Subject: Phase shifter for our large-aperture interferometers

Hello,

We build laser interferometers for testing large mirrors and windows. We need a piezo phase shifter stage to carry the reference optic and move it along the beam in nanometre steps. We expect to buy 200 a year and aim to pay €3,900 each.

The beam is 125 mm across and passes through the middle, where bright surfaces would spoil the picture. The stage must fit within 235 × 235 × 62 mm, sockets included, and weigh at most 5 kg. It is bolted down from above with M6 cap screws, on 156 × 156 mm in new instruments and 100 × 150 mm in old ones. Both patterns must be reachable on a finished stage. The optic's cell takes four M4 screws on 185 × 80 mm or four M3 on 80 × 190 mm.

We need 25 µm of travel at 150 V, with tilt under 5 µrad over it. Steps of 79 nm must not stick. With only one controller output connected we still need 12 µm. At room temperature the optic's seat must be parallel to the mounting face within 25 µm.

The controller has two outputs of −20 to 150 V, each good for 18 µF. Each also has a 5 V supply and an input for a 350 ohm full bridge. The cables end in six-pin, size 0 push-pull plugs and must leave on one side.

Optic and cell weigh up to 4.5 kg, centred 30 mm above the seat. The beam is vertical with the optic on top, or horizontal with any side up. The seat may be pushed with 70 N, even at a single cell screw, and pulled with 12 N. The air is clean and dry, at −10 to 70 °C.

A precision machine shop would make it. There is no money for moulds, and one fitter builds each stage at a bench.

Regards

**Design reasoning**

**What the beam leaves us**

The beam takes the middle, so drive and guide must stand round it. A 140 mm bore leaves 7.5 mm round the beam. A wall round the bore, 4 mm thick and 3.5 mm beside the platform, keeps light and mechanism apart.

The load cases are 70 N of push at one cell screw, 12 N of pull, and 44 N sideways from a 4.5 kg optic. The push is the least even: an M3 seat lies 103 mm from the axis, outside the ring of supports.

**Guiding without sticking**

Roller slides would have friction to overcome at every 79 nm step. Bending leaves have none, so the platform hangs on flexures.

Cutting them into the housing would save joints. But the wire would run through the whole block, bore wall included, and a late mistake would scrap the dearest piece. The price decides for four small steel frames, wire-cut from flat bar.

**Four columns, two sections each**

Two columns would let the platform rock. Three would hold it, but the controller reads a full bridge, and three gauges leave one arm empty. Four columns, 88 mm from the axis, fill all four arms.

One output might drive the front and back columns and the other the sides. With one cable off, the idle pair would then hold the platform back. Instead each column has two sections, and each output drives one section of all four.

A 7 × 7 × 16 mm section gives 17 µm free and has 3.2 µF. Four in parallel make 12.8 µF. A 10 × 10 mm section would have about 6.5 µF, or 26 µF an output, which is over the limit.

**Leaves that guide and preload**

Piezo ceramic must stay in compression. Each frame has four leaves, 1.05 mm thick, 10 mm wide and 19 mm long, of which about 18.3 mm bends between the root radii. Their stiffness is 4Ebt³/L³ = 1.6 N/µm, against 55 N/µm for a column. The travel is then 34 × 55/56.6 = 33 µm, less about 1 µm estimated for the joints.

Set screws lift the platform 0.14 mm, so each frame presses on its column with 0.14 mm × 1.6 N/µm = 220 N. At full travel the leaves carry 3Etδ/L² = 340 MPa. C45 tempered to 28 HRC yields at about 650 MPa, so no dearer spring alloy is needed. The temper isn't in the model yet and must be specified, as normalised C45 yields at only about 340 MPa. Across their width the leaves are (10/1.05)² = 91 times stiffer in bending than along the beam, and still over 40 times with shear counted. That carries the optic when the stage lies on its side.

A toe on each moving block stops it 0.32 mm from unbent, in case a set screw is overdriven.

Front and back, four shoulder bolts with disc springs press the platform down with 70 N beside each column. They give only about 0.02 N/µm each and cost almost no travel.

**Two kinds of frame**

The front and back frames are 73 mm long and open at the top. Two screws fix their blocks to the platform, and the set screw comes down between them.

On the socket side, sockets 70 mm apart leave only 62 mm. The frame there, like its twin opposite, is 60 mm long, its blocks are too narrow for screws beside an open well, and a bridge joins them over the column. Its set screw therefore works from below. The bridge rises 5 mm into a recess in the platform; without that, only 32 mm would remain for a 32 mm column and its end pieces. All frames have the same leaves, so they take the same share of the travel.

**Heat and crooked seats**

At 70 °C the aluminium housing outgrows the stainless platform by 28 µm at each column. Each column therefore has a ball joint at both ends: a bought half ball in a drilled cone, and a hardened pad on the set screw's ball. It leans instead of being forced to bend. Slits beside each frame's well let its feet part with the floor.

**An octagon between the bolts**

The outer M6 counterbores begin 104.3 mm from the axis, and the M3 cell holes lie at 103.1 mm. No round platform fits between the two. An octagon 203 mm across flats holds all the cell holes and leaves the corner bolts open. Four 12 mm holes through it reach the inner bolts.

The platform is 11 mm of 304 stainless, laser-profiled, milled and ground. Aluminium of equal bending stiffness would need 15.5 mm and use up nearly all the height. The housing holds roughly 0.8 litre of metal, which is 2.2 kg in aluminium and over 6 kg in steel, so it is 6061-T6. It is milled from plate, relieved of stress before finishing because the bore wall is thin, and anodised black.

**Wires one fitter can lay**

Sixteen twisted pairs go round the bore wall. Twelve ducts in the housing's webs and lugs are open at the top, so nothing is threaded through. Slit silicone sleeves, cut from stock tube, clamp the looms there. Soft collars cut from sheet steady the columns. Neither needs a mould.

Piezo stacks, gauges, half balls, screws, springs, sockets and terminal strips are bought.

**Order of assembly**

1. Bond the ends and gauges to the columns and fit the collars. Put two columns into the side frames.
2. Fit the sockets with their tails, then the terminal strips, while the bay is empty.
3. Lower the frames and screw them from below. Drop in the other two columns.
4. Lay and solder the gauge loom, then the drive loom, and test both.
5. Centre the platform with shims and screw it down. Raise and level it with the set screws, then fit the disc springs and shoulder bolts.
6. Calibrate against an interferometer.

**Check against the brief**

- Beam: met for size, 140 mm clear. Reflections are to be tested: the bore is black, but the platform's rim stands 2 mm above it and would shine if left bare. That rim is therefore coated matt black too, with the rest of the platform masked, as the cell seats are ground and the frame joints need bare metal for grip and earth. This adds a coating step to the platform's price.
- Size: met, 211.2 × 210 × 56.2 mm with socket flanges and the platform raised, within 235 × 235 × 62 mm.
- Mass: met, 4.2 kg of the 5 kg allowed.
- Bolt and cell patterns: met; all eight M6 places are reachable with the cell off.
- Travel: met by calculation, 32 µm for the 25 µm asked, and 16 µm for 12 µm on one output.
- Steps of 79 nm: to be tested. Nothing slides.
- Tilt: to be tested. Sections matched within 2% would give 0.68 µm over 176 mm, or 3.9 µrad about one axis. With both pairs of columns at that limit it would be 5.5 µrad, and uneven joints would add to it. That is over the limit, so the sections are bought matched within 1%, at a higher price for the sorting. The same sum then gives 2.7 µrad and leaves 2.3 µrad for the joints.
- Parallelism: to be tested as each stage is levelled. Five degrees on an M5 × 0.5 screw is 7 µm.
- Controller: met, 12.8 µF an output, or 15.4 µF at +20%, against 18 µF, with a 350 ohm bridge on each. Both sockets are on one side.
- Push and pull: met. Push at an M3 seat takes 70 × 95/176 − 70/4 = 20 N off the far column's 290 N, and the pull takes less.
- Side load: met for strength. It shifts about 44 N × 50 mm/176 mm = 12.5 N between columns, each pressed with at least 220 N. One frame alone, carrying 60 N with the platform, would add only 3 × 60 × 18.3/(4 × 1.05 × 10²) = 8 MPa to its leaves.
- Temperature: to be tested. At 70 °C a column loses about 32 mm × 12 × 10⁻⁶ × 50 K × 1.6 N/µm = 31 N of preload.
- Price: not costed, so €3,900 isn't shown; quotes for 200 a year are needed before release. Separate C45 frames, catalogue stacks and mould-free rubber parts serve it.

These weak spots stay open. Voltage cannot trim tilt, because each output lifts all four columns; if the tilt test fails, the sections must be matched more closely. At the toe stops the leaves reach about 630 MPa, close to yield, so the toe slits must be narrowed or the steel tempered harder. Heat strains the frame joints, which hold by friction, and warps the optic's seat by an estimated 10 µm at 80 °C: the joints' slip load must be worked out, and the buyer asked whether the optic bears the warp. With the sockets sideways, the M4 seats may tip an estimated 26 µrad under the optic's weight, about 5 µm over 185 mm, which levelling must leave free within the 25 µm. The frames' clearances let the platform float 0.35 mm in its 0.5 mm gap, hence the shims. Changing a column means unsoldering and a new calibration; the buyer must say if that suits.

design.py (build123d, millimetres) builds the pieces and their assembly, and ends with product, the parts list, where each made piece names the folder of its shop programs. Its other words: bodies: what moves as one, the first standing still; joins: how the copies of a body hold; joints: a tree, each at 0 in the pose drawn; holds_by: the pair that keeps a setting, or hand, or load; springs: their two ends; order: each copy with the way it comes from, and how far; show: about six seconds of the product at work; stands: false if it is held, hung or bolted down; mounted: what a wall, door or bench holds; flexes: a piece that bends as the hinge; part_of: the larger machine; carries: the load of its use; yearly: how many are made in a year; spec: the ratings, loads, sizes and flows of such a product; turn: leaves its place by turning; harnesses: wires and cables with their ends, holds and runs, cut to length; tolerances: datums, sizes and fits that matter, by piece.

FILE: design.py
"""Large-aperture piezo phase shifter: four piezo columns lift a ring platform; four wire-cut flexures guide it and preload them."""
from itertools import pairwise
from math import asin, atan2, cos, degrees, dist, radians, sin, tan

from build123d import *


PITCH = {2.5: 0.45, 3: 0.5, 4: 0.7}  # ISO coarse threads
CLEAR = {2.5: 2.9, 4: 4.5, 6: 6.6}  # ISO 273 medium clearance holes
RUN_OUT = 3  # pitches of drilled hole under a blind thread
EDGE = 0.4  # edge break
HEIGHT = 56
STROKE = 0.032
BACK_STROKE = 0.004  # at -20 V
STATION = 88  # beam axis to the middle of each flexure frame
DRIVES, GUIDES = (180, 0), (90, 270)  # stations, as turns about the beam from the back one
STATIONS = DRIVES + GUIDES

# Platform
PLATFORM_AF, PLATFORM_T, PLATFORM_BORE, PLATFORM_R = 203, 11, 148, 3
PLATFORM_Z = HEIGHT - PLATFORM_T
GAP = 0.5  # all round the platform, inside and out
CELL_HOLES = {4: (185, 80), 3: (80, 190)}  # ISO M4 and M3 patterns for the optic's cell
CELL_DEPTH = 5.5
RECESS, RECESS_DEPTH = (21, 12, 3.5), 5  # under the platform, for the bridge of each guide frame

# Housing
SIDE, CORNER, CORNER_R, HOUSING_H, BORE, BORE_EDGE = 210, 30, 0.5, 54, 140, 0.8
MOUNT_M, MOUNT_CBORE = 6, 12  # takes ISO 4762 M6 bolts
OUTER_MOUNTS, INNER_MOUNTS = (156, 156), (100, 150)  # the inner four are reached through the platform
MOUNT_Z = 10  # metal under the bolt heads
POCKET_AF, WALL_R = PLATFORM_AF + 2 * GAP, PLATFORM_BORE / 2 - GAP
CAVITY, CAVITY_R = (196, 200), 7
LEDGE_Z, SEAT_Z = PLATFORM_Z - GAP, 4.5  # floor of the platform's pocket, and frame seats
FLOORS = {0: 18, 90: 10, 180: 18, 270: 18}  # of each station's bay; the deep one takes a spanner on the socket nuts
WEB_W, WEB_ANGLE = 16, degrees(atan2(*INNER_MOUNTS))  # webs between the bays enclose the inner mounting bolts
LUG_W, LUG_R = 10, 1  # lugs on the bore wall hold the leads beside each column; those front and back take the preload bolts
DUCT_W, DUCT_Z = 4.2, 33  # the looms follow the bore wall, through an open duct in each web and lug
DUCT_R = (PLATFORM_BORE + DUCT_W) / 2

# Flexure frames: each holds a piezo column; the drive frames stand front and back, the guide frames at the sides
FRAME_T, FRAME_H, POST_W = 10, PLATFORM_Z - SEAT_Z, 4
SEAT_W = FRAME_T + 0.3  # the seats locate the frames, and so the platform in its gap
FEET, FOOT_M, FOOT_L, FOOT_DEPTH, FOOT_CBORE, FOOT_SINK = (-12, 12), 4, 8, 8.5, 8.5, 2.5  # screws from below
TOP_M, TOP_CBORE, TOP_SINK = 2.5, 5, 3  # screws through the platform
TOP_L, TOP_DEPTH, SHORT_L = 12, 6, 6  # class 12.9, drawn up to 2,100 N
DRIVE_TOPS, GUIDE_TOPS = (-10, 10), (0,)
DRIVE_BLOCK, GUIDE_BLOCK = 13.5, 7  # half widths over the moving blocks
LEAF_T, LEAF_L, LEAF_R, LEAF_ZS = 1.05, 19, 1, (26, 38)  # four leaves, 1.6 N/um a frame
DRIVE_L, GUIDE_L = (2 * (block + LEAF_L + POST_W) for block in (DRIVE_BLOCK, GUIDE_BLOCK))
GUIDE_H, BRIDGE_T = FRAME_H + RECESS_DEPTH, 4.5  # a bridge over the column joins the blocks of a guide frame
BASE_T, WELL_W, ROOT_R = 4, 9.6, 0.4  # the column stands in a well between the two moving blocks
SLIT, TOE, TOE_Z = 0.32, 2.5, 17  # a toe on each block stops it after SLIT either way, before the leaves yield
STIRRUP_XS, STIRRUP_H = (7, 8), 13  # slits beside the well let the feet part as the aluminium floor grows
LIFT = 0.14

# Piezo column: it rocks on a ball at each end, so that neither an offset nor heat bends it
STACK_W, STACK_L = 7, 16  # each section: 17 um free at 150 V, 3.2 uF, 110 N/um
TAB_T, TAB_Y, TAB_Z = 0.3, 6, 13  # solder tabs of the side electrodes
GAUGE_W, GAUGE_T, GAUGE_Z, GAUGE_TAB_ZS = 5, 0.2, 9, (9, 11)
HALF_BALL_D, CONE_D, CONE_ANGLE = 6, 4.5, 118  # its seat in the frame is a drill's point
CONE_DEPTH = CONE_D / 2 / tan(radians(CONE_ANGLE / 2))
STAND_OFF = HALF_BALL_D / 2 / sin(radians(CONE_ANGLE / 2)) - CONE_DEPTH - LIFT
PAD_D, PAD_T, CUP_D, CUP_ANGLE = 7, 2, 4, 30
CUP_DEPTH = CUP_D / 2 * tan(radians(CUP_ANGLE))
COLLAR_T, COLLAR_R, SQUEEZE = 1, 1, 0.2  # soft collars, stretched over its end plates, keep it upright and square in its well
COLLAR_W, COLLAR_HOLE = WELL_W + SQUEEZE, STACK_W - SQUEEZE
SET_M, SET_EDGE = 5, 0.2
SET_PITCH, SET_L, BALL_D, SET_ACCESS = 0.5, 8, 3, 6.5
BALL_SINK = CUP_DEPTH + BALL_D / 2 - BALL_D / 2 / cos(radians(CUP_ANGLE))
# A drive column has its set screw above it, in the platform; a guide column has it below, in the frame
STACK_Z = {turn: SEAT_Z + (BASE_T + STAND_OFF if turn in DRIVES else GUIDE_H - BRIDGE_T - STAND_OFF - 2 * STACK_L) for turn in STATIONS}

# Preload bolts: tightened to their shoulders, each adds a nearly constant 35 N to a drive column
PRELOADS = (36, 159)
BOLT_M, BOLT_CBORE = 3, 8.4
SHOULDER_D, SHOULDER_L, BOLT_L, BOLT_DEPTH = 4, 8, 5, 7.5
BOLT_HOLE = SHOULDER_D + 2 * GAP
DISC_OD, DISC_ID, DISC_T, DISCS = 8, 4.2, 0.2, 7  # DIN 2093 C 8
PACK_FREE, PACK_FITTED = 3.15, 2.3
PACK_Z = LEDGE_Z + SHOULDER_L - PACK_FITTED
BOLT_SINK = HEIGHT - PACK_Z

# Sockets: size 0 push-pull receptacles, M9 x 0.6
SOCKET_YS, SOCKET_Z = (-35, 35), 24
SOCKET_M, SOCKET_PITCH, SOCKET_BORE, FLANGE_D, FLANGE_T = 9, 0.6, 7, 10, 1.2
SOCKET_THREAD, SOCKET_L, PINS, PIN_R, PIN_L = 11, 16.5, 6, 1.8, 3  # two pins drive, four read the bridge
SOCKET_FLATS, SOCKET_HOLE, HOLE_FLATS, HOLE_R = 8.2, 9.1, 8.3, 1.25  # the size 0 panel cut-out keys the shell by its flats
NUT_AF, NUT_H, WASHER_D, WASHER_T = 11, 2, 12.5, 1
SOCKET_WALL = (SIDE - CAVITY[0]) / 2

# Wiring: channel A is the front socket with the four lower sections, B the back socket with the upper ones
CHANNELS, HANDS = "AB", (1, -1)  # their halves of the socket bay are mirror images
# Socket pins 1 to 6, and a strip's lands from the top down: only the 0 V nets lie next to HV
NETS = {"HV": "red", "RTN": "black", "EX+": "orange", "SIG+": "green", "SIG-": "white", "EX-": "blue"}
ARMS = {0: ("EX+", "SIG-"), 90: ("EX+", "SIG+"), 180: ("SIG+", "EX-"), 270: ("SIG-", "EX-")}  # each station's arm of the bridge
AMPS = {"gauge": 0.007, "drive": 0.009}  # an arm at 5 V; a section at 120 V and 10 Hz, rms
LOOM_AWG, TAIL_AWG = {"gauge": 32, "drive": 30}, 30  # stranded, in 250 V PTFE
SLEEVE_D, SLEEVE_BORE, SLEEVE_L = 4.8, 1.6, 8  # slit silicone tube, squeezed in a duct, clamps a loom clear of the metal
LOOM_Z = {"gauge": DUCT_Z + SLEEVE_D / 2, "drive": 41}  # the 150 V pairs lie apart from the gauges' pairs
LUG_ANGLE = degrees(asin(PRELOADS[0] / 2 / DUCT_R))
DUCTS = sorted((turn + side * angle + 90) % 360 - 90  # as turns about the beam, from the right-hand station round to it again
               for turns, angle in ((STATIONS, LUG_ANGLE), (DRIVES, WEB_ANGLE)) for turn in turns for side in (-1, 1))
SPAN_SLACK, BOW_SLACK = 0.2, 2.5  # between two sleeves, and from an upper section to its first sleeve
KNEE = {"gauge": 5.5, "drive": 3}  # from a lower tab to its lead's first bend: the drive pair rises clear of the gauge loom
BEND_CUT = 1  # what a rounded bend takes off a lead's length
STRIP, STRIP_ANGLE, STRIP_X, STRIP_Z = (10, 22, 1), 45, 15, 32.5  # terminal strips, high on the wall for the iron
LAND, LAND_PITCH, LAP_PITCH = (7, 2.4, 0.2), 3.5, 0.7  # a land takes four leads side by side at one end, the socket's at the other
LAP_LIFT = 30  # degrees at which a wire leaves its land, away from the wall
TACK_X, TACK_Z = WEB_W / 2 + 1.3, {"gauge": 32, "drive": 40}  # a bead of neutral-cure silicone closes round each branch
BRANCH_LS = (16, 27)  # from a loom to that tack on the web, and on to the strip
TAIL_LS = {"gauge": 31, "drive": 35}  # from a socket to its strip
FIRST_PIN = 240  # pins 1 and 2 are the top two, counted anticlockwise from outside


def corners(pattern):
    """The four places of a rectangular hole pattern about the beam."""
    return [(i * pattern[0] / 2, j * pattern[1] / 2) for j in (-1, 1) for i in (-1, 1)]


def station(turn, x=0, y=0, z=0):
    """A place at one station: x along its frame, y outward from it."""
    return Rot(0, 0, turn) * Pos(x, STATION + y, z)


def frame_places(drive_xs, guide_xs, z=0):
    return [station(turn, x, z=z) for turns, xs in ((DRIVES, drive_xs), (GUIDES, guide_xs)) for turn in turns for x in xs]


def socket_place(y):
    return Plane((-SIDE / 2, y, SOCKET_Z), x_dir=(0, 1, 0), z_dir=(-1, 0, 0)).location


def bay_place(channel, angle, along, radius, z):
    """In a channel's half of the socket bay, with z toward the beam: `angle` from the bay's middle, `along` back toward the socket."""
    return Rot(0, 0, 90 + HANDS[channel] * angle) * Pos(HANDS[channel] * along, radius, z) * Rot(90, 0, 0)


def strip_place(channel):
    return bay_place(channel, STRIP_ANGLE, STRIP_X, POCKET_AF / 2, STRIP_Z)


def duct_place(turn, z):
    """On a loom, with z along it."""
    return Rot(0, 0, turn) * Pos(0, DUCT_R, z) * Rot(0, -90, 0)


def section_place(turn, channel):
    """Its tabs face the bore wall."""
    return station(turn, z=STACK_Z[turn] + channel * STACK_L) * Rot(0, 0, 180)


def column_place(turn, along):
    """On a column's axis, counted from its middle toward its set screw."""
    return section_place(turn, 1) * Rot(0 if turn in DRIVES else 180, 0, 0) * Pos(0, 0, along)


def web_places(radius):
    return [Rot(0, 0, turn + side * WEB_ANGLE) * Pos(0, radius) for turn in DRIVES for side in (-1, 1)]


def tapped_hole(size, depth):
    Hole(size / 2, depth)
    Hole((size - PITCH[size]) / 2, depth + RUN_OUT * PITCH[size])


def octagon(across_flats, radius):
    with BuildSketch() as sketch:
        RegularPolygon(across_flats / 2, 8, major_radius=False, rotation=22.5)
        fillet(sketch.vertices(), radius)
    return sketch.sketch


def housing_outline():
    with BuildSketch() as sketch:
        Rectangle(SIDE, SIDE)
        chamfer(sketch.vertices(), CORNER)
        fillet(sketch.vertices(), CORNER_R)
    return sketch.sketch


def bays():
    """The room round each station, by its turn."""
    with BuildSketch() as sketch:
        RegularPolygon(POCKET_AF / 2, 8, major_radius=False, rotation=22.5)
        Rectangle(*CAVITY, mode=Mode.INTERSECT)
        Circle(PLATFORM_BORE / 2, mode=Mode.SUBTRACT)
        with Locations(web_places(STATION)):
            Rectangle(WEB_W, STATION, mode=Mode.SUBTRACT)
        with Locations(Rot(0, 0, 0), Rot(0, 0, 90)), GridLocations(PRELOADS[0], 0, 2, 1):
            lugs = RectangleRounded(LUG_W, 2 * (STATION - GAP) - FRAME_T, LUG_R, mode=Mode.SUBTRACT)
        fillet([v for v in sketch.vertices() if all(dist(v, tip) > GAP for tip in lugs.vertices())], CAVITY_R)
    return {turn: sketch.faces().sort_by_distance(station(turn).position)[0] for turn in STATIONS}


def socket_cut_out():
    with BuildSketch() as sketch:
        Circle(SOCKET_HOLE / 2)
        Rectangle(HOLE_FLATS, FLANGE_D, mode=Mode.INTERSECT)
        fillet(sketch.vertices(), HOLE_R)
    return sketch.sketch


def make_housing():
    with BuildPart() as housing:
        extrude(housing_outline(), HOUSING_H)
        with Locations([(x, y, HOUSING_H) for x, y in corners(OUTER_MOUNTS) + corners(INNER_MOUNTS)]):
            CounterBoreHole(CLEAR[MOUNT_M] / 2, MOUNT_CBORE / 2, HOUSING_H - MOUNT_Z)
        levels = housing.edges().group_by(Axis.Z)
        chamfer(levels[0] + levels[-1], EDGE)
        Hole(BORE / 2)
        chamfer(housing.edges().filter_by(GeomType.CIRCLE).group_by(SortBy.RADIUS)[-1], BORE_EDGE)
        with BuildSketch(Plane.XY.offset(LEDGE_Z)):  # the platform's pocket
            add(octagon(POCKET_AF, PLATFORM_R + GAP))
            Circle(WALL_R, mode=Mode.SUBTRACT)
        extrude(amount=HOUSING_H - LEDGE_Z, mode=Mode.SUBTRACT)
        for turn, bay in bays().items():
            extrude(Pos(0, 0, FLOORS[turn]) * bay, LEDGE_Z - FLOORS[turn], dir=(0, 0, 1), mode=Mode.SUBTRACT)
        with BuildSketch(Plane.XY.offset(DUCT_Z)):
            Circle(DUCT_R + DUCT_W / 2)
            Circle(DUCT_R - DUCT_W / 2, mode=Mode.SUBTRACT)
        extrude(amount=LEDGE_Z - DUCT_Z, mode=Mode.SUBTRACT)
        with Locations([(x, y, LEDGE_Z) for x, y in corners(INNER_MOUNTS)]):
            CounterSinkHole(MOUNT_CBORE / 2, MOUNT_CBORE / 2 + EDGE, LEDGE_Z - MOUNT_Z, 90)
        with BuildSketch(Plane.XY.offset(SEAT_Z)):  # frame seats
            for turns, length in ((DRIVES, DRIVE_L), (GUIDES, GUIDE_L)):
                with Locations([station(turn) for turn in turns]):
                    SlotCenterToCenter(length, SEAT_W)
        extrude(amount=max(FLOORS.values()) - SEAT_Z, mode=Mode.SUBTRACT)
        with Locations([place * Rot(180, 0, 0) for place in frame_places(FEET, FEET)]):
            CounterBoreHole(CLEAR[FOOT_M] / 2, FOOT_CBORE / 2, FOOT_SINK, SEAT_Z)
        with Locations([station(turn, z=SEAT_Z) for turn in GUIDES]):  # for the lower set screws
            Hole(SET_ACCESS / 2, SEAT_Z)
        with Locations([(x, y, LEDGE_Z) for x, y in corners(PRELOADS)]):
            tapped_hole(BOLT_M, BOLT_DEPTH)
        with BuildSketch(*[socket_place(y) for y in SOCKET_YS]):
            add(socket_cut_out())
        extrude(amount=-SOCKET_WALL, mode=Mode.SUBTRACT)
    return housing.part


def make_platform():
    with BuildPart() as platform:
        extrude(octagon(PLATFORM_AF, PLATFORM_R), PLATFORM_T)
        with Locations((0, 0, PLATFORM_T)):
            Hole(PLATFORM_BORE / 2)
            with Locations(corners(INNER_MOUNTS)):
                Hole(MOUNT_CBORE / 2)
            chamfer(platform.edges().group_by(Axis.Z)[0], EDGE)
            for size, pattern in CELL_HOLES.items():
                with Locations(corners(pattern)):
                    tapped_hole(size, CELL_DEPTH)
            with Locations(corners(PRELOADS)):
                CounterBoreHole(BOLT_HOLE / 2, BOLT_CBORE / 2, BOLT_SINK)
            chamfer(platform.edges().group_by(Axis.Z)[-1], EDGE)
            with Locations(frame_places(DRIVE_TOPS, GUIDE_TOPS)):
                CounterBoreHole(CLEAR[TOP_M] / 2, TOP_CBORE / 2, TOP_SINK)
            with Locations([station(turn) for turn in DRIVES]):
                CounterSinkHole(SET_M / 2, SET_M / 2 + SET_EDGE, counter_sink_angle=90)
        with BuildSketch(), Locations([station(turn) for turn in GUIDES]):
            RectangleRounded(*RECESS)
        extrude(amount=RECESS_DEPTH, mode=Mode.SUBTRACT)
    return platform.part


def frame_windows(block, well_top):
    """The wire-cut openings of a frame: (left, right, bottom, top, corner radius)."""
    post, (low, high), half = block + LEAF_L, LEAF_ZS, LEAF_T / 2
    toe, toe_top = block + TOE, TOE_Z + TOE
    right = [(block, post + POST_W + 1, FRAME_H - 1, GUIDE_H + 1, 0),  # the post stays clear of the platform
             (block, post, high + half, GUIDE_H + 1, LEAF_R),  # over, between and under the leaves
             (block, post, low + half, high - half, LEAF_R),
             (block, post, toe_top + TOE + SLIT, low - half, LEAF_R),
             (block, block + SLIT, toe_top, low - half - LEAF_R, 0),  # round the toe
             (block, toe + SLIT, toe_top, toe_top + SLIT, 0),
             (toe, toe + SLIT, TOE_Z - SLIT, toe_top + SLIT, 0),
             (0, toe + SLIT, TOE_Z - SLIT, TOE_Z, 0),
             (*STIRRUP_XS, -1, STIRRUP_H, ROOT_R)]
    return [(-WELL_W / 2, WELL_W / 2, BASE_T, well_top, ROOT_R), *right, *[(-x1, -x0, *rest) for x0, x1, *rest in right]]


def flexure(length, height, windows):
    """Two mirrored leaf parallelograms that flank a piezo column: soft along the beam, stiff across it."""
    with BuildPart() as frame:
        with BuildSketch(Plane.XZ):
            Rectangle(length, height, align=(Align.CENTER, Align.MIN))
            for x0, x1, z0, z1, radius in windows:
                with Locations(((x0 + x1) / 2, (z0 + z1) / 2)):
                    if radius:
                        RectangleRounded(x1 - x0, z1 - z0, radius, mode=Mode.SUBTRACT)
                    else:
                        Rectangle(x1 - x0, z1 - z0, mode=Mode.SUBTRACT)
        extrude(amount=FRAME_T / 2, both=True)
        with Locations([Pos(x, 0, 0) * Rot(180, 0, 0) for x in FEET]):
            tapped_hole(FOOT_M, FOOT_DEPTH)
    return frame.part


DRIVE_WINDOWS, GUIDE_WINDOWS = frame_windows(DRIVE_BLOCK, FRAME_H + 1), frame_windows(GUIDE_BLOCK, GUIDE_H - BRIDGE_T)


def make_drive_frame():
    """Open at the top: its blocks pull the platform's set screw down on the column, in line with it."""
    with BuildPart() as frame:
        add(flexure(DRIVE_L, FRAME_H, DRIVE_WINDOWS))
        with Locations([(x, 0, FRAME_H) for x in DRIVE_TOPS]):
            tapped_hole(TOP_M, TOP_DEPTH)
        with Locations((0, 0, BASE_T - CONE_DEPTH / 2)):
            Cone(0, CONE_D / 2, CONE_DEPTH, mode=Mode.SUBTRACT)
    return frame.part


def make_guide_frame():
    """Closed at the top: its own set screw presses the column against the bridge, so that the preload stays in the frame."""
    with BuildPart() as frame:
        add(flexure(GUIDE_L, GUIDE_H, GUIDE_WINDOWS))
        with Locations((0, 0, BASE_T)):
            Hole(SET_M / 2, BASE_T)
        with Locations((0, 0, GUIDE_H)):
            Hole(TOP_M / 2, BRIDGE_T)
        with Locations((0, 0, GUIDE_H - BRIDGE_T + CONE_DEPTH / 2)):
            Cone(CONE_D / 2, 0, CONE_DEPTH, mode=Mode.SUBTRACT)
    return frame.part


def make_pressure_pad():
    with BuildPart() as pad:
        with BuildSketch():
            Circle(PAD_D / 2)
        extrude(amount=PAD_T)
        with Locations((0, 0, PAD_T - CUP_DEPTH / 2)):
            Cone(0, CUP_D / 2, CUP_DEPTH, mode=Mode.SUBTRACT)
    return pad.part


def make_piezo_stack():
    """One section of the column, with an electrode strip on two faces and a solder tab from each."""
    edge = (STACK_W + TAB_T) / 2
    with BuildPart() as stack:
        with Locations((0, 0, STACK_L / 2)):
            Box(STACK_W, STACK_W, STACK_L)
            Box(3, STACK_W + 2 * TAB_T, STACK_L - 3)
        with Locations((0, 0, TAB_Z)):
            Box(TAB_T, TAB_Y, 1.5, align=(Align.CENTER, Align.MIN, Align.CENTER))
        with Locations((-edge - TAB_T / 2, -edge - TAB_T / 2, TAB_Z)):  # the return's tab comes round the coated side
            Box(edge, TAB_T, 1.5, align=(Align.MIN, Align.MIN, Align.CENTER))
            Box(TAB_T, edge + TAB_T / 2 + TAB_Y, 1.5, align=(Align.MIN, Align.MIN, Align.CENTER))
    return stack.part


def make_strain_gauge():
    """One bridge arm on foil with two ribbon tabs, placed on its stack: on a flank, where radial rocking strains nothing."""
    with BuildPart() as gauge:
        with BuildSketch(Plane.YZ.offset(STACK_W / 2)):
            with Locations((0, GAUGE_Z)):
                Rectangle(GAUGE_W, GAUGE_W)
            with Locations([(TAB_Y / 2, z) for z in GAUGE_TAB_ZS]):
                Rectangle(TAB_Y, 1)
        extrude(amount=GAUGE_T)
    return gauge.part


def make_half_ball():
    with BuildPart() as ball:
        Sphere(HALF_BALL_D / 2)
        split(bisect_by=Plane.XY, keep=Keep.BOTTOM)
    return ball.part


def make_column_collar():
    with BuildPart() as collar:
        with BuildSketch():
            RectangleRounded(COLLAR_W, COLLAR_W, COLLAR_R)
            Rectangle(COLLAR_HOLE, COLLAR_HOLE, mode=Mode.SUBTRACT)
        extrude(amount=COLLAR_T)
    return collar.part


def make_set_screw(proud=1.1, edge=0.7, key=2.5):
    """z counts from the tip of its ball."""
    with BuildPart() as screw:
        with BuildSketch(Plane.XY.offset(proud)):
            Circle(SET_M / 2)
        extrude(amount=SET_L - proud)
        chamfer(screw.edges().sort_by(Axis.Z)[0], edge)
        with Locations((0, 0, BALL_D / 2)):
            Sphere(BALL_D / 2)
        with BuildSketch(Plane.XY.offset(SET_L)):
            RegularPolygon(key / 2, 6, major_radius=False)
        extrude(amount=-2, mode=Mode.SUBTRACT)
    return screw.part


def socket_screw(size, length, head_d, head_h, crown_r, key):
    with BuildPart() as screw:
        with BuildSketch():
            Circle(head_d / 2)
        extrude(amount=head_h)
        fillet(screw.edges().sort_by(Axis.Z)[-1], crown_r)
        with Locations((0, 0, -length / 2)):
            Cylinder(size / 2, length)
        with BuildSketch(Plane.XY.offset(head_h)):
            RegularPolygon(key / 2, 6, major_radius=False)
        extrude(amount=-1.3, mode=Mode.SUBTRACT)
    return screw.part


def make_platform_screw(length=TOP_L):
    return socket_screw(TOP_M, length, head_d=4.5, head_h=2.5, crown_r=0.25, key=2)


def make_frame_screw():
    return socket_screw(FOOT_M, FOOT_L, head_d=7.6, head_h=2.2, crown_r=1.9, key=2.5)  # the head is a dome


def make_preload_bolt(head_d=6, head_h=2, slot=0.8):
    with BuildPart() as bolt:
        with BuildSketch():
            Circle(head_d / 2)
        extrude(amount=head_h)
        fillet(bolt.edges().sort_by(Axis.Z)[-1], 0.3)
        with Locations((0, 0, -SHOULDER_L / 2)):
            Cylinder(SHOULDER_D / 2, SHOULDER_L)
        with Locations((0, 0, -SHOULDER_L - BOLT_L / 2)):
            Cylinder(BOLT_M / 2, BOLT_L)
        with Locations((0, 0, head_h)):
            Box(head_d, slot, 2 * slot, mode=Mode.SUBTRACT)
    return bolt.part


def make_disc_spring_pack():
    """Coned discs in series, as fitted."""
    step, land = PACK_FITTED / DISCS, 0.3  # separate discs that meet at their rims are drawn as one solid
    radii = (DISC_OD / 2, DISC_OD / 2 - land, DISC_ID / 2 + land, DISC_ID / 2)
    with BuildPart() as pack:
        for disc in range(DISCS):
            rises = (0, 0, step - DISC_T, step - DISC_T)[::(-1) ** disc]
            under = [(r, disc * step + rise) for r, rise in zip(radii, rises)]
            with BuildSketch(Plane.XZ):
                Polygon(*under[::-1], *[(r, z + DISC_T) for r, z in under], align=None)
            revolve()
    return pack.part


def make_socket_shell():
    with BuildPart() as shell:
        with Locations((0, 0, FLANGE_T / 2)):
            Cylinder(FLANGE_D / 2, FLANGE_T)
        with BuildSketch():
            Circle(SOCKET_M / 2)
            Rectangle(SOCKET_FLATS, FLANGE_D, mode=Mode.INTERSECT)
        extrude(amount=-SOCKET_THREAD)
        with Locations((0, 0, -SOCKET_L / 2)):
            Cylinder((SOCKET_M - 1) / 2, SOCKET_L)
        Hole(SOCKET_BORE / 2)
        chamfer(shell.edges().group_by(Axis.Z)[-1], 0.3)
    return shell.part


def make_socket_washer():
    with BuildPart() as washer:  # its teeth are left off
        with BuildSketch():
            Circle(WASHER_D / 2)
        extrude(amount=-WASHER_T)
        Hole(SOCKET_HOLE / 2)
    return washer.part


def make_socket_nut():
    with BuildPart() as nut:
        with BuildSketch():
            RegularPolygon(NUT_AF / 2, 6, major_radius=False, rotation=30)
        extrude(amount=-NUT_H)
        Hole(SOCKET_M / 2)
    return nut.part


def make_socket_insert(face_z=-1):
    """The socket's insulator, with contact holes in front and solder pins behind."""
    with BuildPart() as insert:
        for d, length in ((SOCKET_BORE, SOCKET_L / 2), (SOCKET_BORE - 1.5, SOCKET_L + face_z)):
            with BuildSketch(Plane.XY.offset(-SOCKET_L)):
                Circle(d / 2)
            extrude(amount=length)
        for z, mode in ((face_z, Mode.SUBTRACT), (-SOCKET_L, Mode.ADD)):
            with BuildSketch(Plane.XY.offset(z)), PolarLocations(PIN_R, PINS):
                Circle(0.4)
            extrude(amount=-PIN_L, mode=mode)
    return insert.part


def make_terminal_strip():
    with BuildPart() as strip:
        Box(*STRIP, align=(Align.CENTER, Align.CENTER, Align.MIN))
        with BuildSketch(Plane.XY.offset(STRIP[2])), GridLocations(0, LAND_PITCH, 1, PINS):
            Rectangle(*LAND[:2])
        extrude(amount=LAND[2])
    return strip.part


def make_loom_sleeve():
    with BuildPart() as sleeve:  # its knife slit is left off
        Cylinder(SLEEVE_D / 2, SLEEVE_L)
        Hole(SLEEVE_BORE / 2)
    return sleeve.part


def wire_end(copy, by, joints, out):
    """`joints`: where each wire ends, by the name of its pin."""
    middle = sum((joint.position for joint in joints.values()), Vector()) / len(joints)
    return {"on": copy, "by": by, "at": list(middle), "out": list(out), "pins": {pin: list(joint.position) for pin, joint in joints.items()}}


def strip_end(channel, end, nets):
    """Lap joints on the lands' ends toward the socket (1) or toward the web (-1). `nets`: the net of each joint, by its name."""
    place, way, joints = strip_place(channel), end * HANDS[channel], {}
    for land, net in enumerate(NETS):
        pins = [pin for pin in nets if nets[pin] == net]
        for n, pin in enumerate(pins):
            up = ((PINS - 1) / 2 - land) * LAND_PITCH + ((len(pins) - 1) / 2 - n) * LAP_PITCH
            joints[pin] = place * Pos(way * LAND[0] / 2, up, STRIP[2] + LAND[2] + LAP_PITCH / 2)
    return wire_end(f"Terminal strip-{channel + 1}", "solder", joints, (place * Rot(0, way * (90 - LAP_LIFT), 0)).z_axis.direction)


def column_end(kind, channel, turn):
    """The two tabs of a section, or of its gauge."""
    place, number = section_place(turn, channel), len(STATIONS) * channel + STATIONS.index(turn)
    if kind == "drive":
        copy, tabs = SECTIONS[number], [(x, TAB_Z) for x in (0, -(STACK_W + TAB_T) / 2)]
    else:
        copy, tabs = GAUGES[number], [((STACK_W + GAUGE_T) / 2, z) for z in GAUGE_TAB_ZS]
    return wire_end(copy, "lead", {pin: place * Pos(x, TAB_Y, z) for pin, (x, z) in zip("12", tabs)}, place.y_axis.direction)


def hold(place, **means):
    return {**means, "at": list(place.position), "along": list(place.z_axis.direction)}


def twisted(*via, **how):
    return {"via": list(via), "cover": "twisted", **how}


def riser(end, stand_off, sleeve):
    """Length and bends of a lower section's pair: straight out from its tabs, up to its loom, and along to the first sleeve."""
    x, y, z = Vector(end["at"]) + stand_off * Vector(end["out"])
    bends = [[x, y, z], [x, y, sleeve[2]]]
    return round(sum(dist(*leg) for leg in pairwise([end["at"], *bends, sleeve])) - len(bends) * BEND_CUT, 1), *bends


def wire(channel, net, start, end, awg, amps):
    return [f"{CHANNELS[channel]} {net}", start, end, f"AWG{awg} {NETS[net]} PTFE", amps]


def socket_tail(channel):
    """Six wires from a socket's solder cups to its strip."""
    insert, rear = f"Socket insert-{channel + 1}", socket_place(SOCKET_YS[channel]) * Pos(0, 0, -SOCKET_L - PIN_L)
    cups = {str(pin): rear * cup for pin, cup in enumerate(PolarLocations(PIN_R, PINS, FIRST_PIN), 1)}
    ends = {"socket": wire_end(insert, "solder", cups, -rear.z_axis.direction)}
    runs, wires = [twisted("socket", TAIL_LS["drive"], "drive"), ["socket", TAIL_LS["gauge"], "gauge"]], []
    for kind, pins, loads in (("drive", "12", 4), ("gauge", "3456", 2)):
        nets = {pin: net for pin, net in zip(cups, NETS) if pin in pins}
        ends[kind] = {**strip_end(channel, 1, nets), "after": f"Terminal strip-{channel + 1}"}
        wires += [wire(channel, net, f"socket.{pin}", f"{kind}.{pin}", TAIL_AWG, loads * AMPS[kind]) for pin, net in nets.items()]
    return {"name": f"Socket tail {CHANNELS[channel]}", "after": insert, "ends": ends, "runs": runs, "wires": wires}


def loom(kind):
    """Eight twisted pairs, one from each section or each gauge, round the bore wall to the strip of their channel."""
    z, sleeves = LOOM_Z[kind], SLEEVES[kind]
    turns = {f"duct {n}": turn for n, turn in enumerate(DUCTS, 1)}
    holds = {duct: hold(duct_place(turn, z), by=sleeve) for (duct, turn), sleeve in zip(turns.items(), sleeves)}
    ends, runs, wires = {}, [], []
    for channel, letter in enumerate(CHANNELS):
        fork, tack, strip, nets = f"fork {letter}", f"tack {letter}", f"strip {letter}", {}
        turns[fork] = 90 + HANDS[channel] * STRIP_ANGLE
        holds[fork] = hold(duct_place(turns[fork], z))
        holds[tack] = hold(bay_place(channel, 90 - WEB_ANGLE, TACK_X, STATION, TACK_Z[kind]), by="glue", on="Housing-1")
        for turn, side in zip(STATIONS, ("front", "back", "left", "right")):
            name = f"{side} {letter}"
            ends[name] = column_end(kind, channel, turn)
            reach = {duct: dist(holds[duct]["at"], ends[name]["at"]) for duct in turns}
            lug = min(sorted(reach, key=reach.get)[:2], key=lambda duct: abs(turns[duct] - turns[fork]))  # the one toward its strip
            if channel:  # an upper section moves with the platform, so its pair hangs in a free bow
                runs.append(twisted(name, round(reach[lug] + BOW_SLACK, 1), lug))
            else:
                runs.append(twisted(name, *riser(ends[name], KNEE[kind], holds[lug]["at"]), lug, dressed=True))
            for tab, net in enumerate(("HV", "RTN") if kind == "drive" else ARMS[turn], 1):
                joint = f"{list(NETS).index(net) + 1}{side[0]}"
                nets[joint] = net
                wires.append(wire(channel, net, f"{name}.{tab}", f"{strip}.{joint}", LOOM_AWG[kind], AMPS[kind]))
        ends[strip] = strip_end(channel, -1, nets)
        runs += [twisted(fork, BRANCH_LS[0], tack), [tack, BRANCH_LS[1], strip]]
    for a, b in pairwise(sorted(turns, key=turns.get)):
        middle = duct_place((turns[a] + turns[b]) / 2, z).position
        runs.append(twisted(a, round(DUCT_R * radians(turns[b] - turns[a]) + SPAN_SLACK, 1), list(middle), b))
    return {"name": f"{kind.title()} loom", "after": sleeves[0], "ends": ends, "holds": holds, "runs": runs, "wires": wires}


def copies(name, count):
    return [f"{name}-{n + 1}" for n in range(count)]

if __name__ == "__main__":
    drive_frame, guide_frame, stack, gauge = make_drive_frame(), make_guide_frame(), make_piezo_stack(), make_strain_gauge()
    pad, half_ball, set_screw, collar = make_pressure_pad(), make_half_ball(), make_set_screw(), make_column_collar()
    platform_screw, short_screw, frame_screw = make_platform_screw(), make_platform_screw(SHORT_L), make_frame_screw()
    bolt, pack, shell, insert = make_preload_bolt(), make_disc_spring_pack(), make_socket_shell(), make_socket_insert()
    washer, nut, strip, sleeve = make_socket_washer(), make_socket_nut(), make_terminal_strip(), make_loom_sleeve()
    assembly = Compound(children=[
        Location() * make_housing(),  # Housing-1
        Location((0, 0, PLATFORM_Z)) * make_platform(),  # Platform-1
        *[station(turn, z=SEAT_Z) * drive_frame for turn in DRIVES],  # Drive frame
        *[station(turn, z=SEAT_Z) * guide_frame for turn in GUIDES],  # Guide frame
        *[section_place(turn, 0) * stack for turn in STATIONS],  # Lower piezo stack
        *[section_place(turn, 1) * stack for turn in STATIONS],  # Upper piezo stack
        *[section_place(turn, channel) * gauge for channel in (0, 1) for turn in STATIONS],  # Strain gauge
        *[column_place(turn, -STACK_L) * half_ball for turn in STATIONS],  # Half ball
        *[column_place(turn, STACK_L) * pad for turn in STATIONS],  # Pressure pad
        *[station(turn, z=STACK_Z[turn] + z) * collar for z in (0, 2 * STACK_L - COLLAR_T) for turn in STATIONS],  # Column collar
        *[column_place(turn, STACK_L + PAD_T - BALL_SINK) * set_screw for turn in STATIONS],  # Set screw
        *[place * platform_screw for place in frame_places(DRIVE_TOPS, (), HEIGHT - TOP_SINK)],  # Platform screw, thread lock
        *[place * short_screw for place in frame_places((), GUIDE_TOPS, HEIGHT - TOP_SINK)],  # Platform screw, short, thread lock
        *[place * Rot(180, 0, 0) * frame_screw for place in frame_places(FEET, FEET, FOOT_SINK)],  # Frame screw, thread lock
        *[Location((x, y, PACK_Z)) * pack for x, y in corners(PRELOADS)],  # Disc spring pack
        *[Location((x, y, PACK_Z + PACK_FITTED)) * bolt for x, y in corners(PRELOADS)],  # Preload bolt
        *[socket_place(y) * shell for y in SOCKET_YS],  # Socket shell
        *[socket_place(y) * insert for y in SOCKET_YS],  # Socket insert
        *[socket_place(y) * Pos(0, 0, -SOCKET_WALL) * washer for y in SOCKET_YS],  # Socket washer
        *[socket_place(y) * Pos(0, 0, -SOCKET_WALL - WASHER_T) * nut for y in SOCKET_YS],  # Socket nut
        *[strip_place(channel) * strip for channel in (0, 1)],  # Terminal strip
        *[duct_place(turn, z) * sleeve for z in LOOM_Z.values() for turn in DUCTS],  # Loom sleeve
    ])

UP, DOWN = [0, 0, 1], [0, 0, -1]
ACTUATOR = {"bought": "two-section piezo stack actuator 7 x 7 x 32 with ceramic end plates, 150 V, 2 x 3.2 uF, 34 um, 1900 N, 0.1 W, "
                      "sections matched within 1% in sets of four, each with a twisted pair of PTFE leads 300 long",
            "material": "ceramic PZT", "finish": "dark green plastic", "grams": 6}
SECTIONS = copies("Lower piezo stack", 4) + copies("Upper piezo stack", 4)
GAUGES = copies("Strain gauge", 8)
SLEEVES = {"gauge": copies("Loom sleeve", len(DUCTS)), "drive": copies("Loom sleeve", 2 * len(DUCTS))[len(DUCTS):]}
SOCKET = "push-pull panel socket, size 0, 6 pins, M9 x 0.6, 250 V 2 A"

product = {
    "name": "Large-aperture piezo phase shifter stage",
    "yearly": 200,
    "pieces": {
        "Housing": {"folder": "housing", "material": "aluminium 6061-T6", "finish": "black anodised"},
        "Platform": {"folder": "platform", "material": "stainless steel 304", "finish": "stainless steel"},  # bore coated matt black, all else masked
        "Drive frame": {"folder": "drive_frame", "material": "steel C45", "finish": "nickel"},
        "Guide frame": {"folder": "guide_frame", "material": "steel C45", "finish": "nickel"},
        "Pressure pad": {"folder": "pressure_pad", "material": "stainless steel 420", "finish": "stainless steel"},
        "Column collar": {"folder": "column_collar", "material": "silicone", "finish": "grey rubber"},
        "Loom sleeve": {"folder": "loom_sleeve", "material": "silicone", "finish": "grey rubber"},
        "Lower piezo stack": ACTUATOR,
        "Upper piezo stack": ACTUATOR,
        "Strain gauge": {"bought": "foil strain gauge, 350 ohm, 5 V, pre-wired with a twisted pair of PTFE leads 300 long", "material": "polyimide",
                         "finish": "orange plastic", "grams": 0.01},
        "Half ball": {"bought": f"hardened half ball {HALF_BALL_D}, end piece for piezo stacks", "material": "stainless steel 440C",
                      "finish": "stainless steel"},
        "Set screw": {"bought": f"fine-pitch ball-end set screw M{SET_M}x{SET_PITCH}x{SET_L}, thread lock", "material": "alloy steel 42CrMo4",
                      "finish": "blackened steel",
                      "threads": [{"male": True, "d": SET_M, "pitch": SET_PITCH, "from": [0, 0, SET_L], "to": [0, 0, BALL_D / 2]}]},
        "Platform screw, thread lock": {"bought": f"ISO4762 M{TOP_M}x{TOP_L}", "material": "alloy steel 42CrMo4", "finish": "nickel"},
        "Platform screw, short, thread lock": {"bought": f"ISO4762 M{TOP_M}x{SHORT_L}", "material": "alloy steel 42CrMo4", "finish": "nickel"},
        "Frame screw, thread lock": {"bought": f"ISO7380 M{FOOT_M}x{FOOT_L}", "finish": "stainless steel"},
        "Preload bolt": {"bought": f"slotted shoulder screw M{BOLT_M}, shoulder {SHOULDER_D} x {SHOULDER_L}, thread lock",
                         "material": "stainless steel 304", "finish": "stainless steel",
                         "threads": [{"male": True, "d": BOLT_M, "pitch": PITCH[BOLT_M], "from": [0, 0, -SHOULDER_L],
                                      "to": [0, 0, -SHOULDER_L - BOLT_L]}]},
        "Disc spring pack": {"bought": f"disc springs {DISC_OD} x {DISC_ID} x {DISC_T}, {DISCS} in series, free length {PACK_FREE}, 35 N fitted",
                             "material": "spring steel", "finish": "blackened steel"},
        "Socket shell": {"bought": SOCKET, "material": "brass C360", "finish": "chrome",
                         "threads": [{"male": True, "d": SOCKET_M, "pitch": SOCKET_PITCH, "from": [0, 0, 0], "to": [0, 0, -SOCKET_THREAD]}]},
        "Socket insert": {"bought": SOCKET, "material": "PEEK", "finish": "#d08a48 plastic"},
        "Socket washer": {"bought": f"toothed lock washer {SOCKET_HOLE} x {WASHER_D} x {WASHER_T}", "material": "phosphor bronze", "finish": "nickel"},
        "Socket nut": {"bought": f"hexagon panel nut M{SOCKET_M} x {SOCKET_PITCH}, {NUT_AF} across flats", "material": "brass C360", "finish": "nickel",
                       "threads": [{"male": False, "d": SOCKET_M, "pitch": SOCKET_PITCH, "from": [0, 0, 0], "to": [0, 0, -NUT_H]}]},
        "Terminal strip": {"bought": f"bondable solder terminal strip, {PINS} ways, pitch {LAND_PITCH}, 250 V 2 A", "material": "FR4",
                           "finish": "green plastic", "grams": 0.5},
    },
    "bodies": {"base": ["Housing-1"],
               "platform": ["Platform-1", *copies("Platform screw, thread lock", 4), *copies("Platform screw, short, thread lock", 2),
                            *copies("Set screw", 2), *copies("Pressure pad", 2), *copies("Half ball", 4)[2:],
                            *copies("Upper piezo stack", 4), *GAUGES[4:], *copies("Column collar", 8)[4:]]},
    "joins": [*[[f"Half ball-{n}", f"{'Lower' if n <= 2 else 'Upper'} piezo stack-{n}", "glue"] for n in (1, 2, 3, 4)],
              *[[f"Pressure pad-{n}", f"{'Upper' if n <= 2 else 'Lower'} piezo stack-{n}", "glue"] for n in (1, 2, 3, 4)],
              *[[gauge, section, "glue"] for gauge, section in zip(GAUGES, SECTIONS)],
              *[[collar, section, "press"] for collar, section in zip(copies("Column collar", 8), SECTIONS)],
              *[[f"Socket insert-{n}", f"Socket shell-{n}", "press"] for n in (1, 2)],  # comes keyed in its shell
              *[[name, "Housing-1", "glue"] for name in copies("Terminal strip", 2)]],
    # Nothing slides: all four frames flex. The voltage, not a stop, ends the range
    # The columns have no brake: the controller's voltage holds them against the springs
    "joints": [{"name": "shift", "type": "slide", "on": "base", "moves": "platform", "at": [0, 0, PLATFORM_Z], "axis": UP,
                "range": [-BACK_STROKE, STROKE], "flexes": "Drive frame-1", "holds_by": ["Lower piezo stack-1", "Upper piezo stack-1"]}],
    "springs": [*[{"copy": name, "from": ["base", [x, y, PACK_Z + PACK_FITTED]], "to": ["platform", [x, y, PACK_Z]]}
                  for name, (x, y) in zip(copies("Disc spring pack", 4), corners(PRELOADS))],
                *[{"copy": name, "from": ["base", list(station(turn, FEET[0], z=SEAT_Z).position)],
                   "to": ["platform", list(station(turn, x, z=SEAT_Z + height).position)]}
                  for kind, turns, x, height in (("Drive frame", DRIVES, DRIVE_TOPS[0], FRAME_H), ("Guide frame", GUIDES, GUIDE_TOPS[0], GUIDE_H))
                  for name, turn in zip(copies(kind, 2), turns)]],
    # The outside controller limits the current. Its cable screens earth the socket shells, and through toothed washers and bare seats all metal.
    # Each socket drives one section of all four columns, so either gives a parallel shift of half the travel. The gauges on those four
    # sections are the arms of its bridge: the grids lie along the drive columns and across the guide columns.
    # Sockets, stacks and gauges go in with their leads on: a shrink sleeve covers each solder cup, and a fillet of silicone anchors each lead
    # at its tab. Channel B's pairs carry a marker ring. All joints are soldered, as a plug's contact resistance would unbalance the bridge.
    "harnesses": [socket_tail(0), socket_tail(1), loom("gauge"), loom("drive")],
    "order": [
        *[{"group": f"column {n}", "steps": [
            {"put": [f"Lower piezo stack-{n}", f"Upper piezo stack-{n}"]},
            {"put": [f"Half ball-{n}"], "from": DOWN if turn in DRIVES else UP, "travel": 10},
            {"put": [f"Pressure pad-{n}"], "from": UP if turn in DRIVES else DOWN, "travel": 10},
            {"put": [f"Column collar-{n}"], "from": DOWN, "travel": 10},
            {"put": [f"Column collar-{n + 4}"], "from": UP, "travel": 10},
            {"put": [f"Strain gauge-{n}", f"Strain gauge-{n + 4}"], "from": list(-station(turn).x_axis.direction), "travel": 10}]}
          for n, turn in enumerate(STATIONS, 1)],
        *[{"group": f"guide {n}", "steps": [
            {"put": [f"Guide frame-{n}"]},
            {"put": [f"@column {n + 2}"], "path": [[0, 0, -2], list(-20 * station(turn).y_axis.direction)],
             "turn": {"at": list(column_place(turn, -STACK_L).position), "axis": list(station(turn).x_axis.direction), "angle": -20}},
            {"put": [f"Set screw-{n + 2}"], "from": DOWN, "travel": 15}]} for n, turn in enumerate(GUIDES, 1)],
        {"put": ["Housing-1"]},
        *[{"put": [f"Socket shell-{n}", f"Socket insert-{n}"], "from": [-1, 0, 0], "travel": 25} for n in (1, 2)],
        # Washer and nut pass over the socket's tail, which is soldered to its strip while the bay is empty.
        *[{"put": copies(name, 2), "path": [[SOCKET_L, 0, 0], [0, 0, HOUSING_H]]} for name in ("Socket washer", "Socket nut")],
        {"put": copies("Terminal strip", 2) + copies("Drive frame", 2), "from": UP, "travel": 60},
        *[{"put": [f"@guide {n}"], "from": UP, "travel": 60} for n in (1, 2)],
        {"put": copies("Frame screw, thread lock", 8), "from": DOWN, "travel": 15},
        *[{"put": [f"@column {n}"], "from": UP, "travel": 60} for n in (1, 2)],
        # The gauge loom goes in first. Working from the columns, each sleeve is closed round its pairs and pushed down its duct, slit to the
        # bore wall. The pairs are then trimmed, soldered and tacked, and the strips varnished once bridge and insulation have been tested.
        *[{"put": sleeves, "from": UP, "travel": 25} for sleeves in SLEEVES.values()],
        # Shims in the gap centre the platform while it is screwed down. The four set screws then raise it by LIFT and level it, to a dial gauge.
        *[{"put": copies(name, count), "from": UP, "travel": 25}
          for name, count in (("Platform", 1), ("Platform screw, thread lock", 4), ("Platform screw, short, thread lock", 2), ("Set screw", 2),
                              ("Disc spring pack", 4), ("Preload bolt", 4))]],
    "show": [*[{"move": {"shift": STROKE * step / 4}, "seconds": 1} for step in (1, 2, 3, 4)], {"move": {"shift": 0}, "seconds": 2}],
    "carries": [{"on": ["Platform-1"], "newtons": 80}],
    "tolerances": {  # the heights that share the preload evenly, and the sizes and places that keep the platform's gap open
        "Housing": {"general": "ISO 2768-fH", "datums": [[0, STATION, 0], [BORE / 2, 0, HOUSING_H / 2]],
                    "features": [*[{"at": list(station(turn, WELL_W / 2, z=SEAT_Z).position), "place": 0.02} for turn in STATIONS],
                                 {"at": [WALL_R, 0, HOUSING_H - 2], "size": "h9"},
                                 *[{"at": list(at.position + (0, 0, HOUSING_H - 2)), "place": 0.05} for at in PolarLocations(POCKET_AF / 2, 8)]]},
        "Platform": {"general": "ISO 2768-fH", "datums": [[WELL_W / 2, STATION, 0], [PLATFORM_BORE / 2, 0, PLATFORM_T / 2]],
                     "features": [{"at": [WELL_W / 2, STATION, PLATFORM_T], "place": 0.01, "ra": 0.8},
                                  *[{"at": list(station(turn, WELL_W / 2, z=RECESS_DEPTH).position), "place": 0.02} for turn in GUIDES],
                                  {"at": [PLATFORM_BORE / 2, 0, PLATFORM_T / 2], "size": "H9"},
                                  *[{"at": list(at.position + (0, 0, 2)), "place": 0.05} for at in PolarLocations(PLATFORM_AF / 2, 8)]]},
        **{name: {"general": "ISO 2768-fH", "datums": [[FEET[0], FOOT_M, 0]], "features": [{"at": [x, TOP_M, height], "place": 0.01} for x in tops]}
           for name, tops, height in (("Drive frame", DRIVE_TOPS, FRAME_H), ("Guide frame", GUIDE_TOPS, GUIDE_H))}},
    "part_of": "laser interferometer",
    "stands": False,
    "mounted": ["Housing-1"],
    "spec": {"size": [SIDE + FLANGE_T, SIDE, HEIGHT], "grams": 4200, "volts": 150, "watts": 0.4, "range_c": [-20, 80], "celsius": [-20, 80],
             "work": [{"drive": "shift", "by": "motor", "out": "shift", "travel": BACK_STROKE + STROKE, "newtons": 80, "rated": 7600}],
             "loads": [{"on": "Platform-1", "newtons": 15, "way": UP},
                       *[{"on": "Platform-1", "newtons": 49, "way": way} for way in ([0, -1, 0], [-1, 0, 0])]],
             "mates": [["Platform-1", "M4"], ["Platform-1", "M3"], ["Housing-1", f"holes {OUTER_MOUNTS[0]}"]]},
}
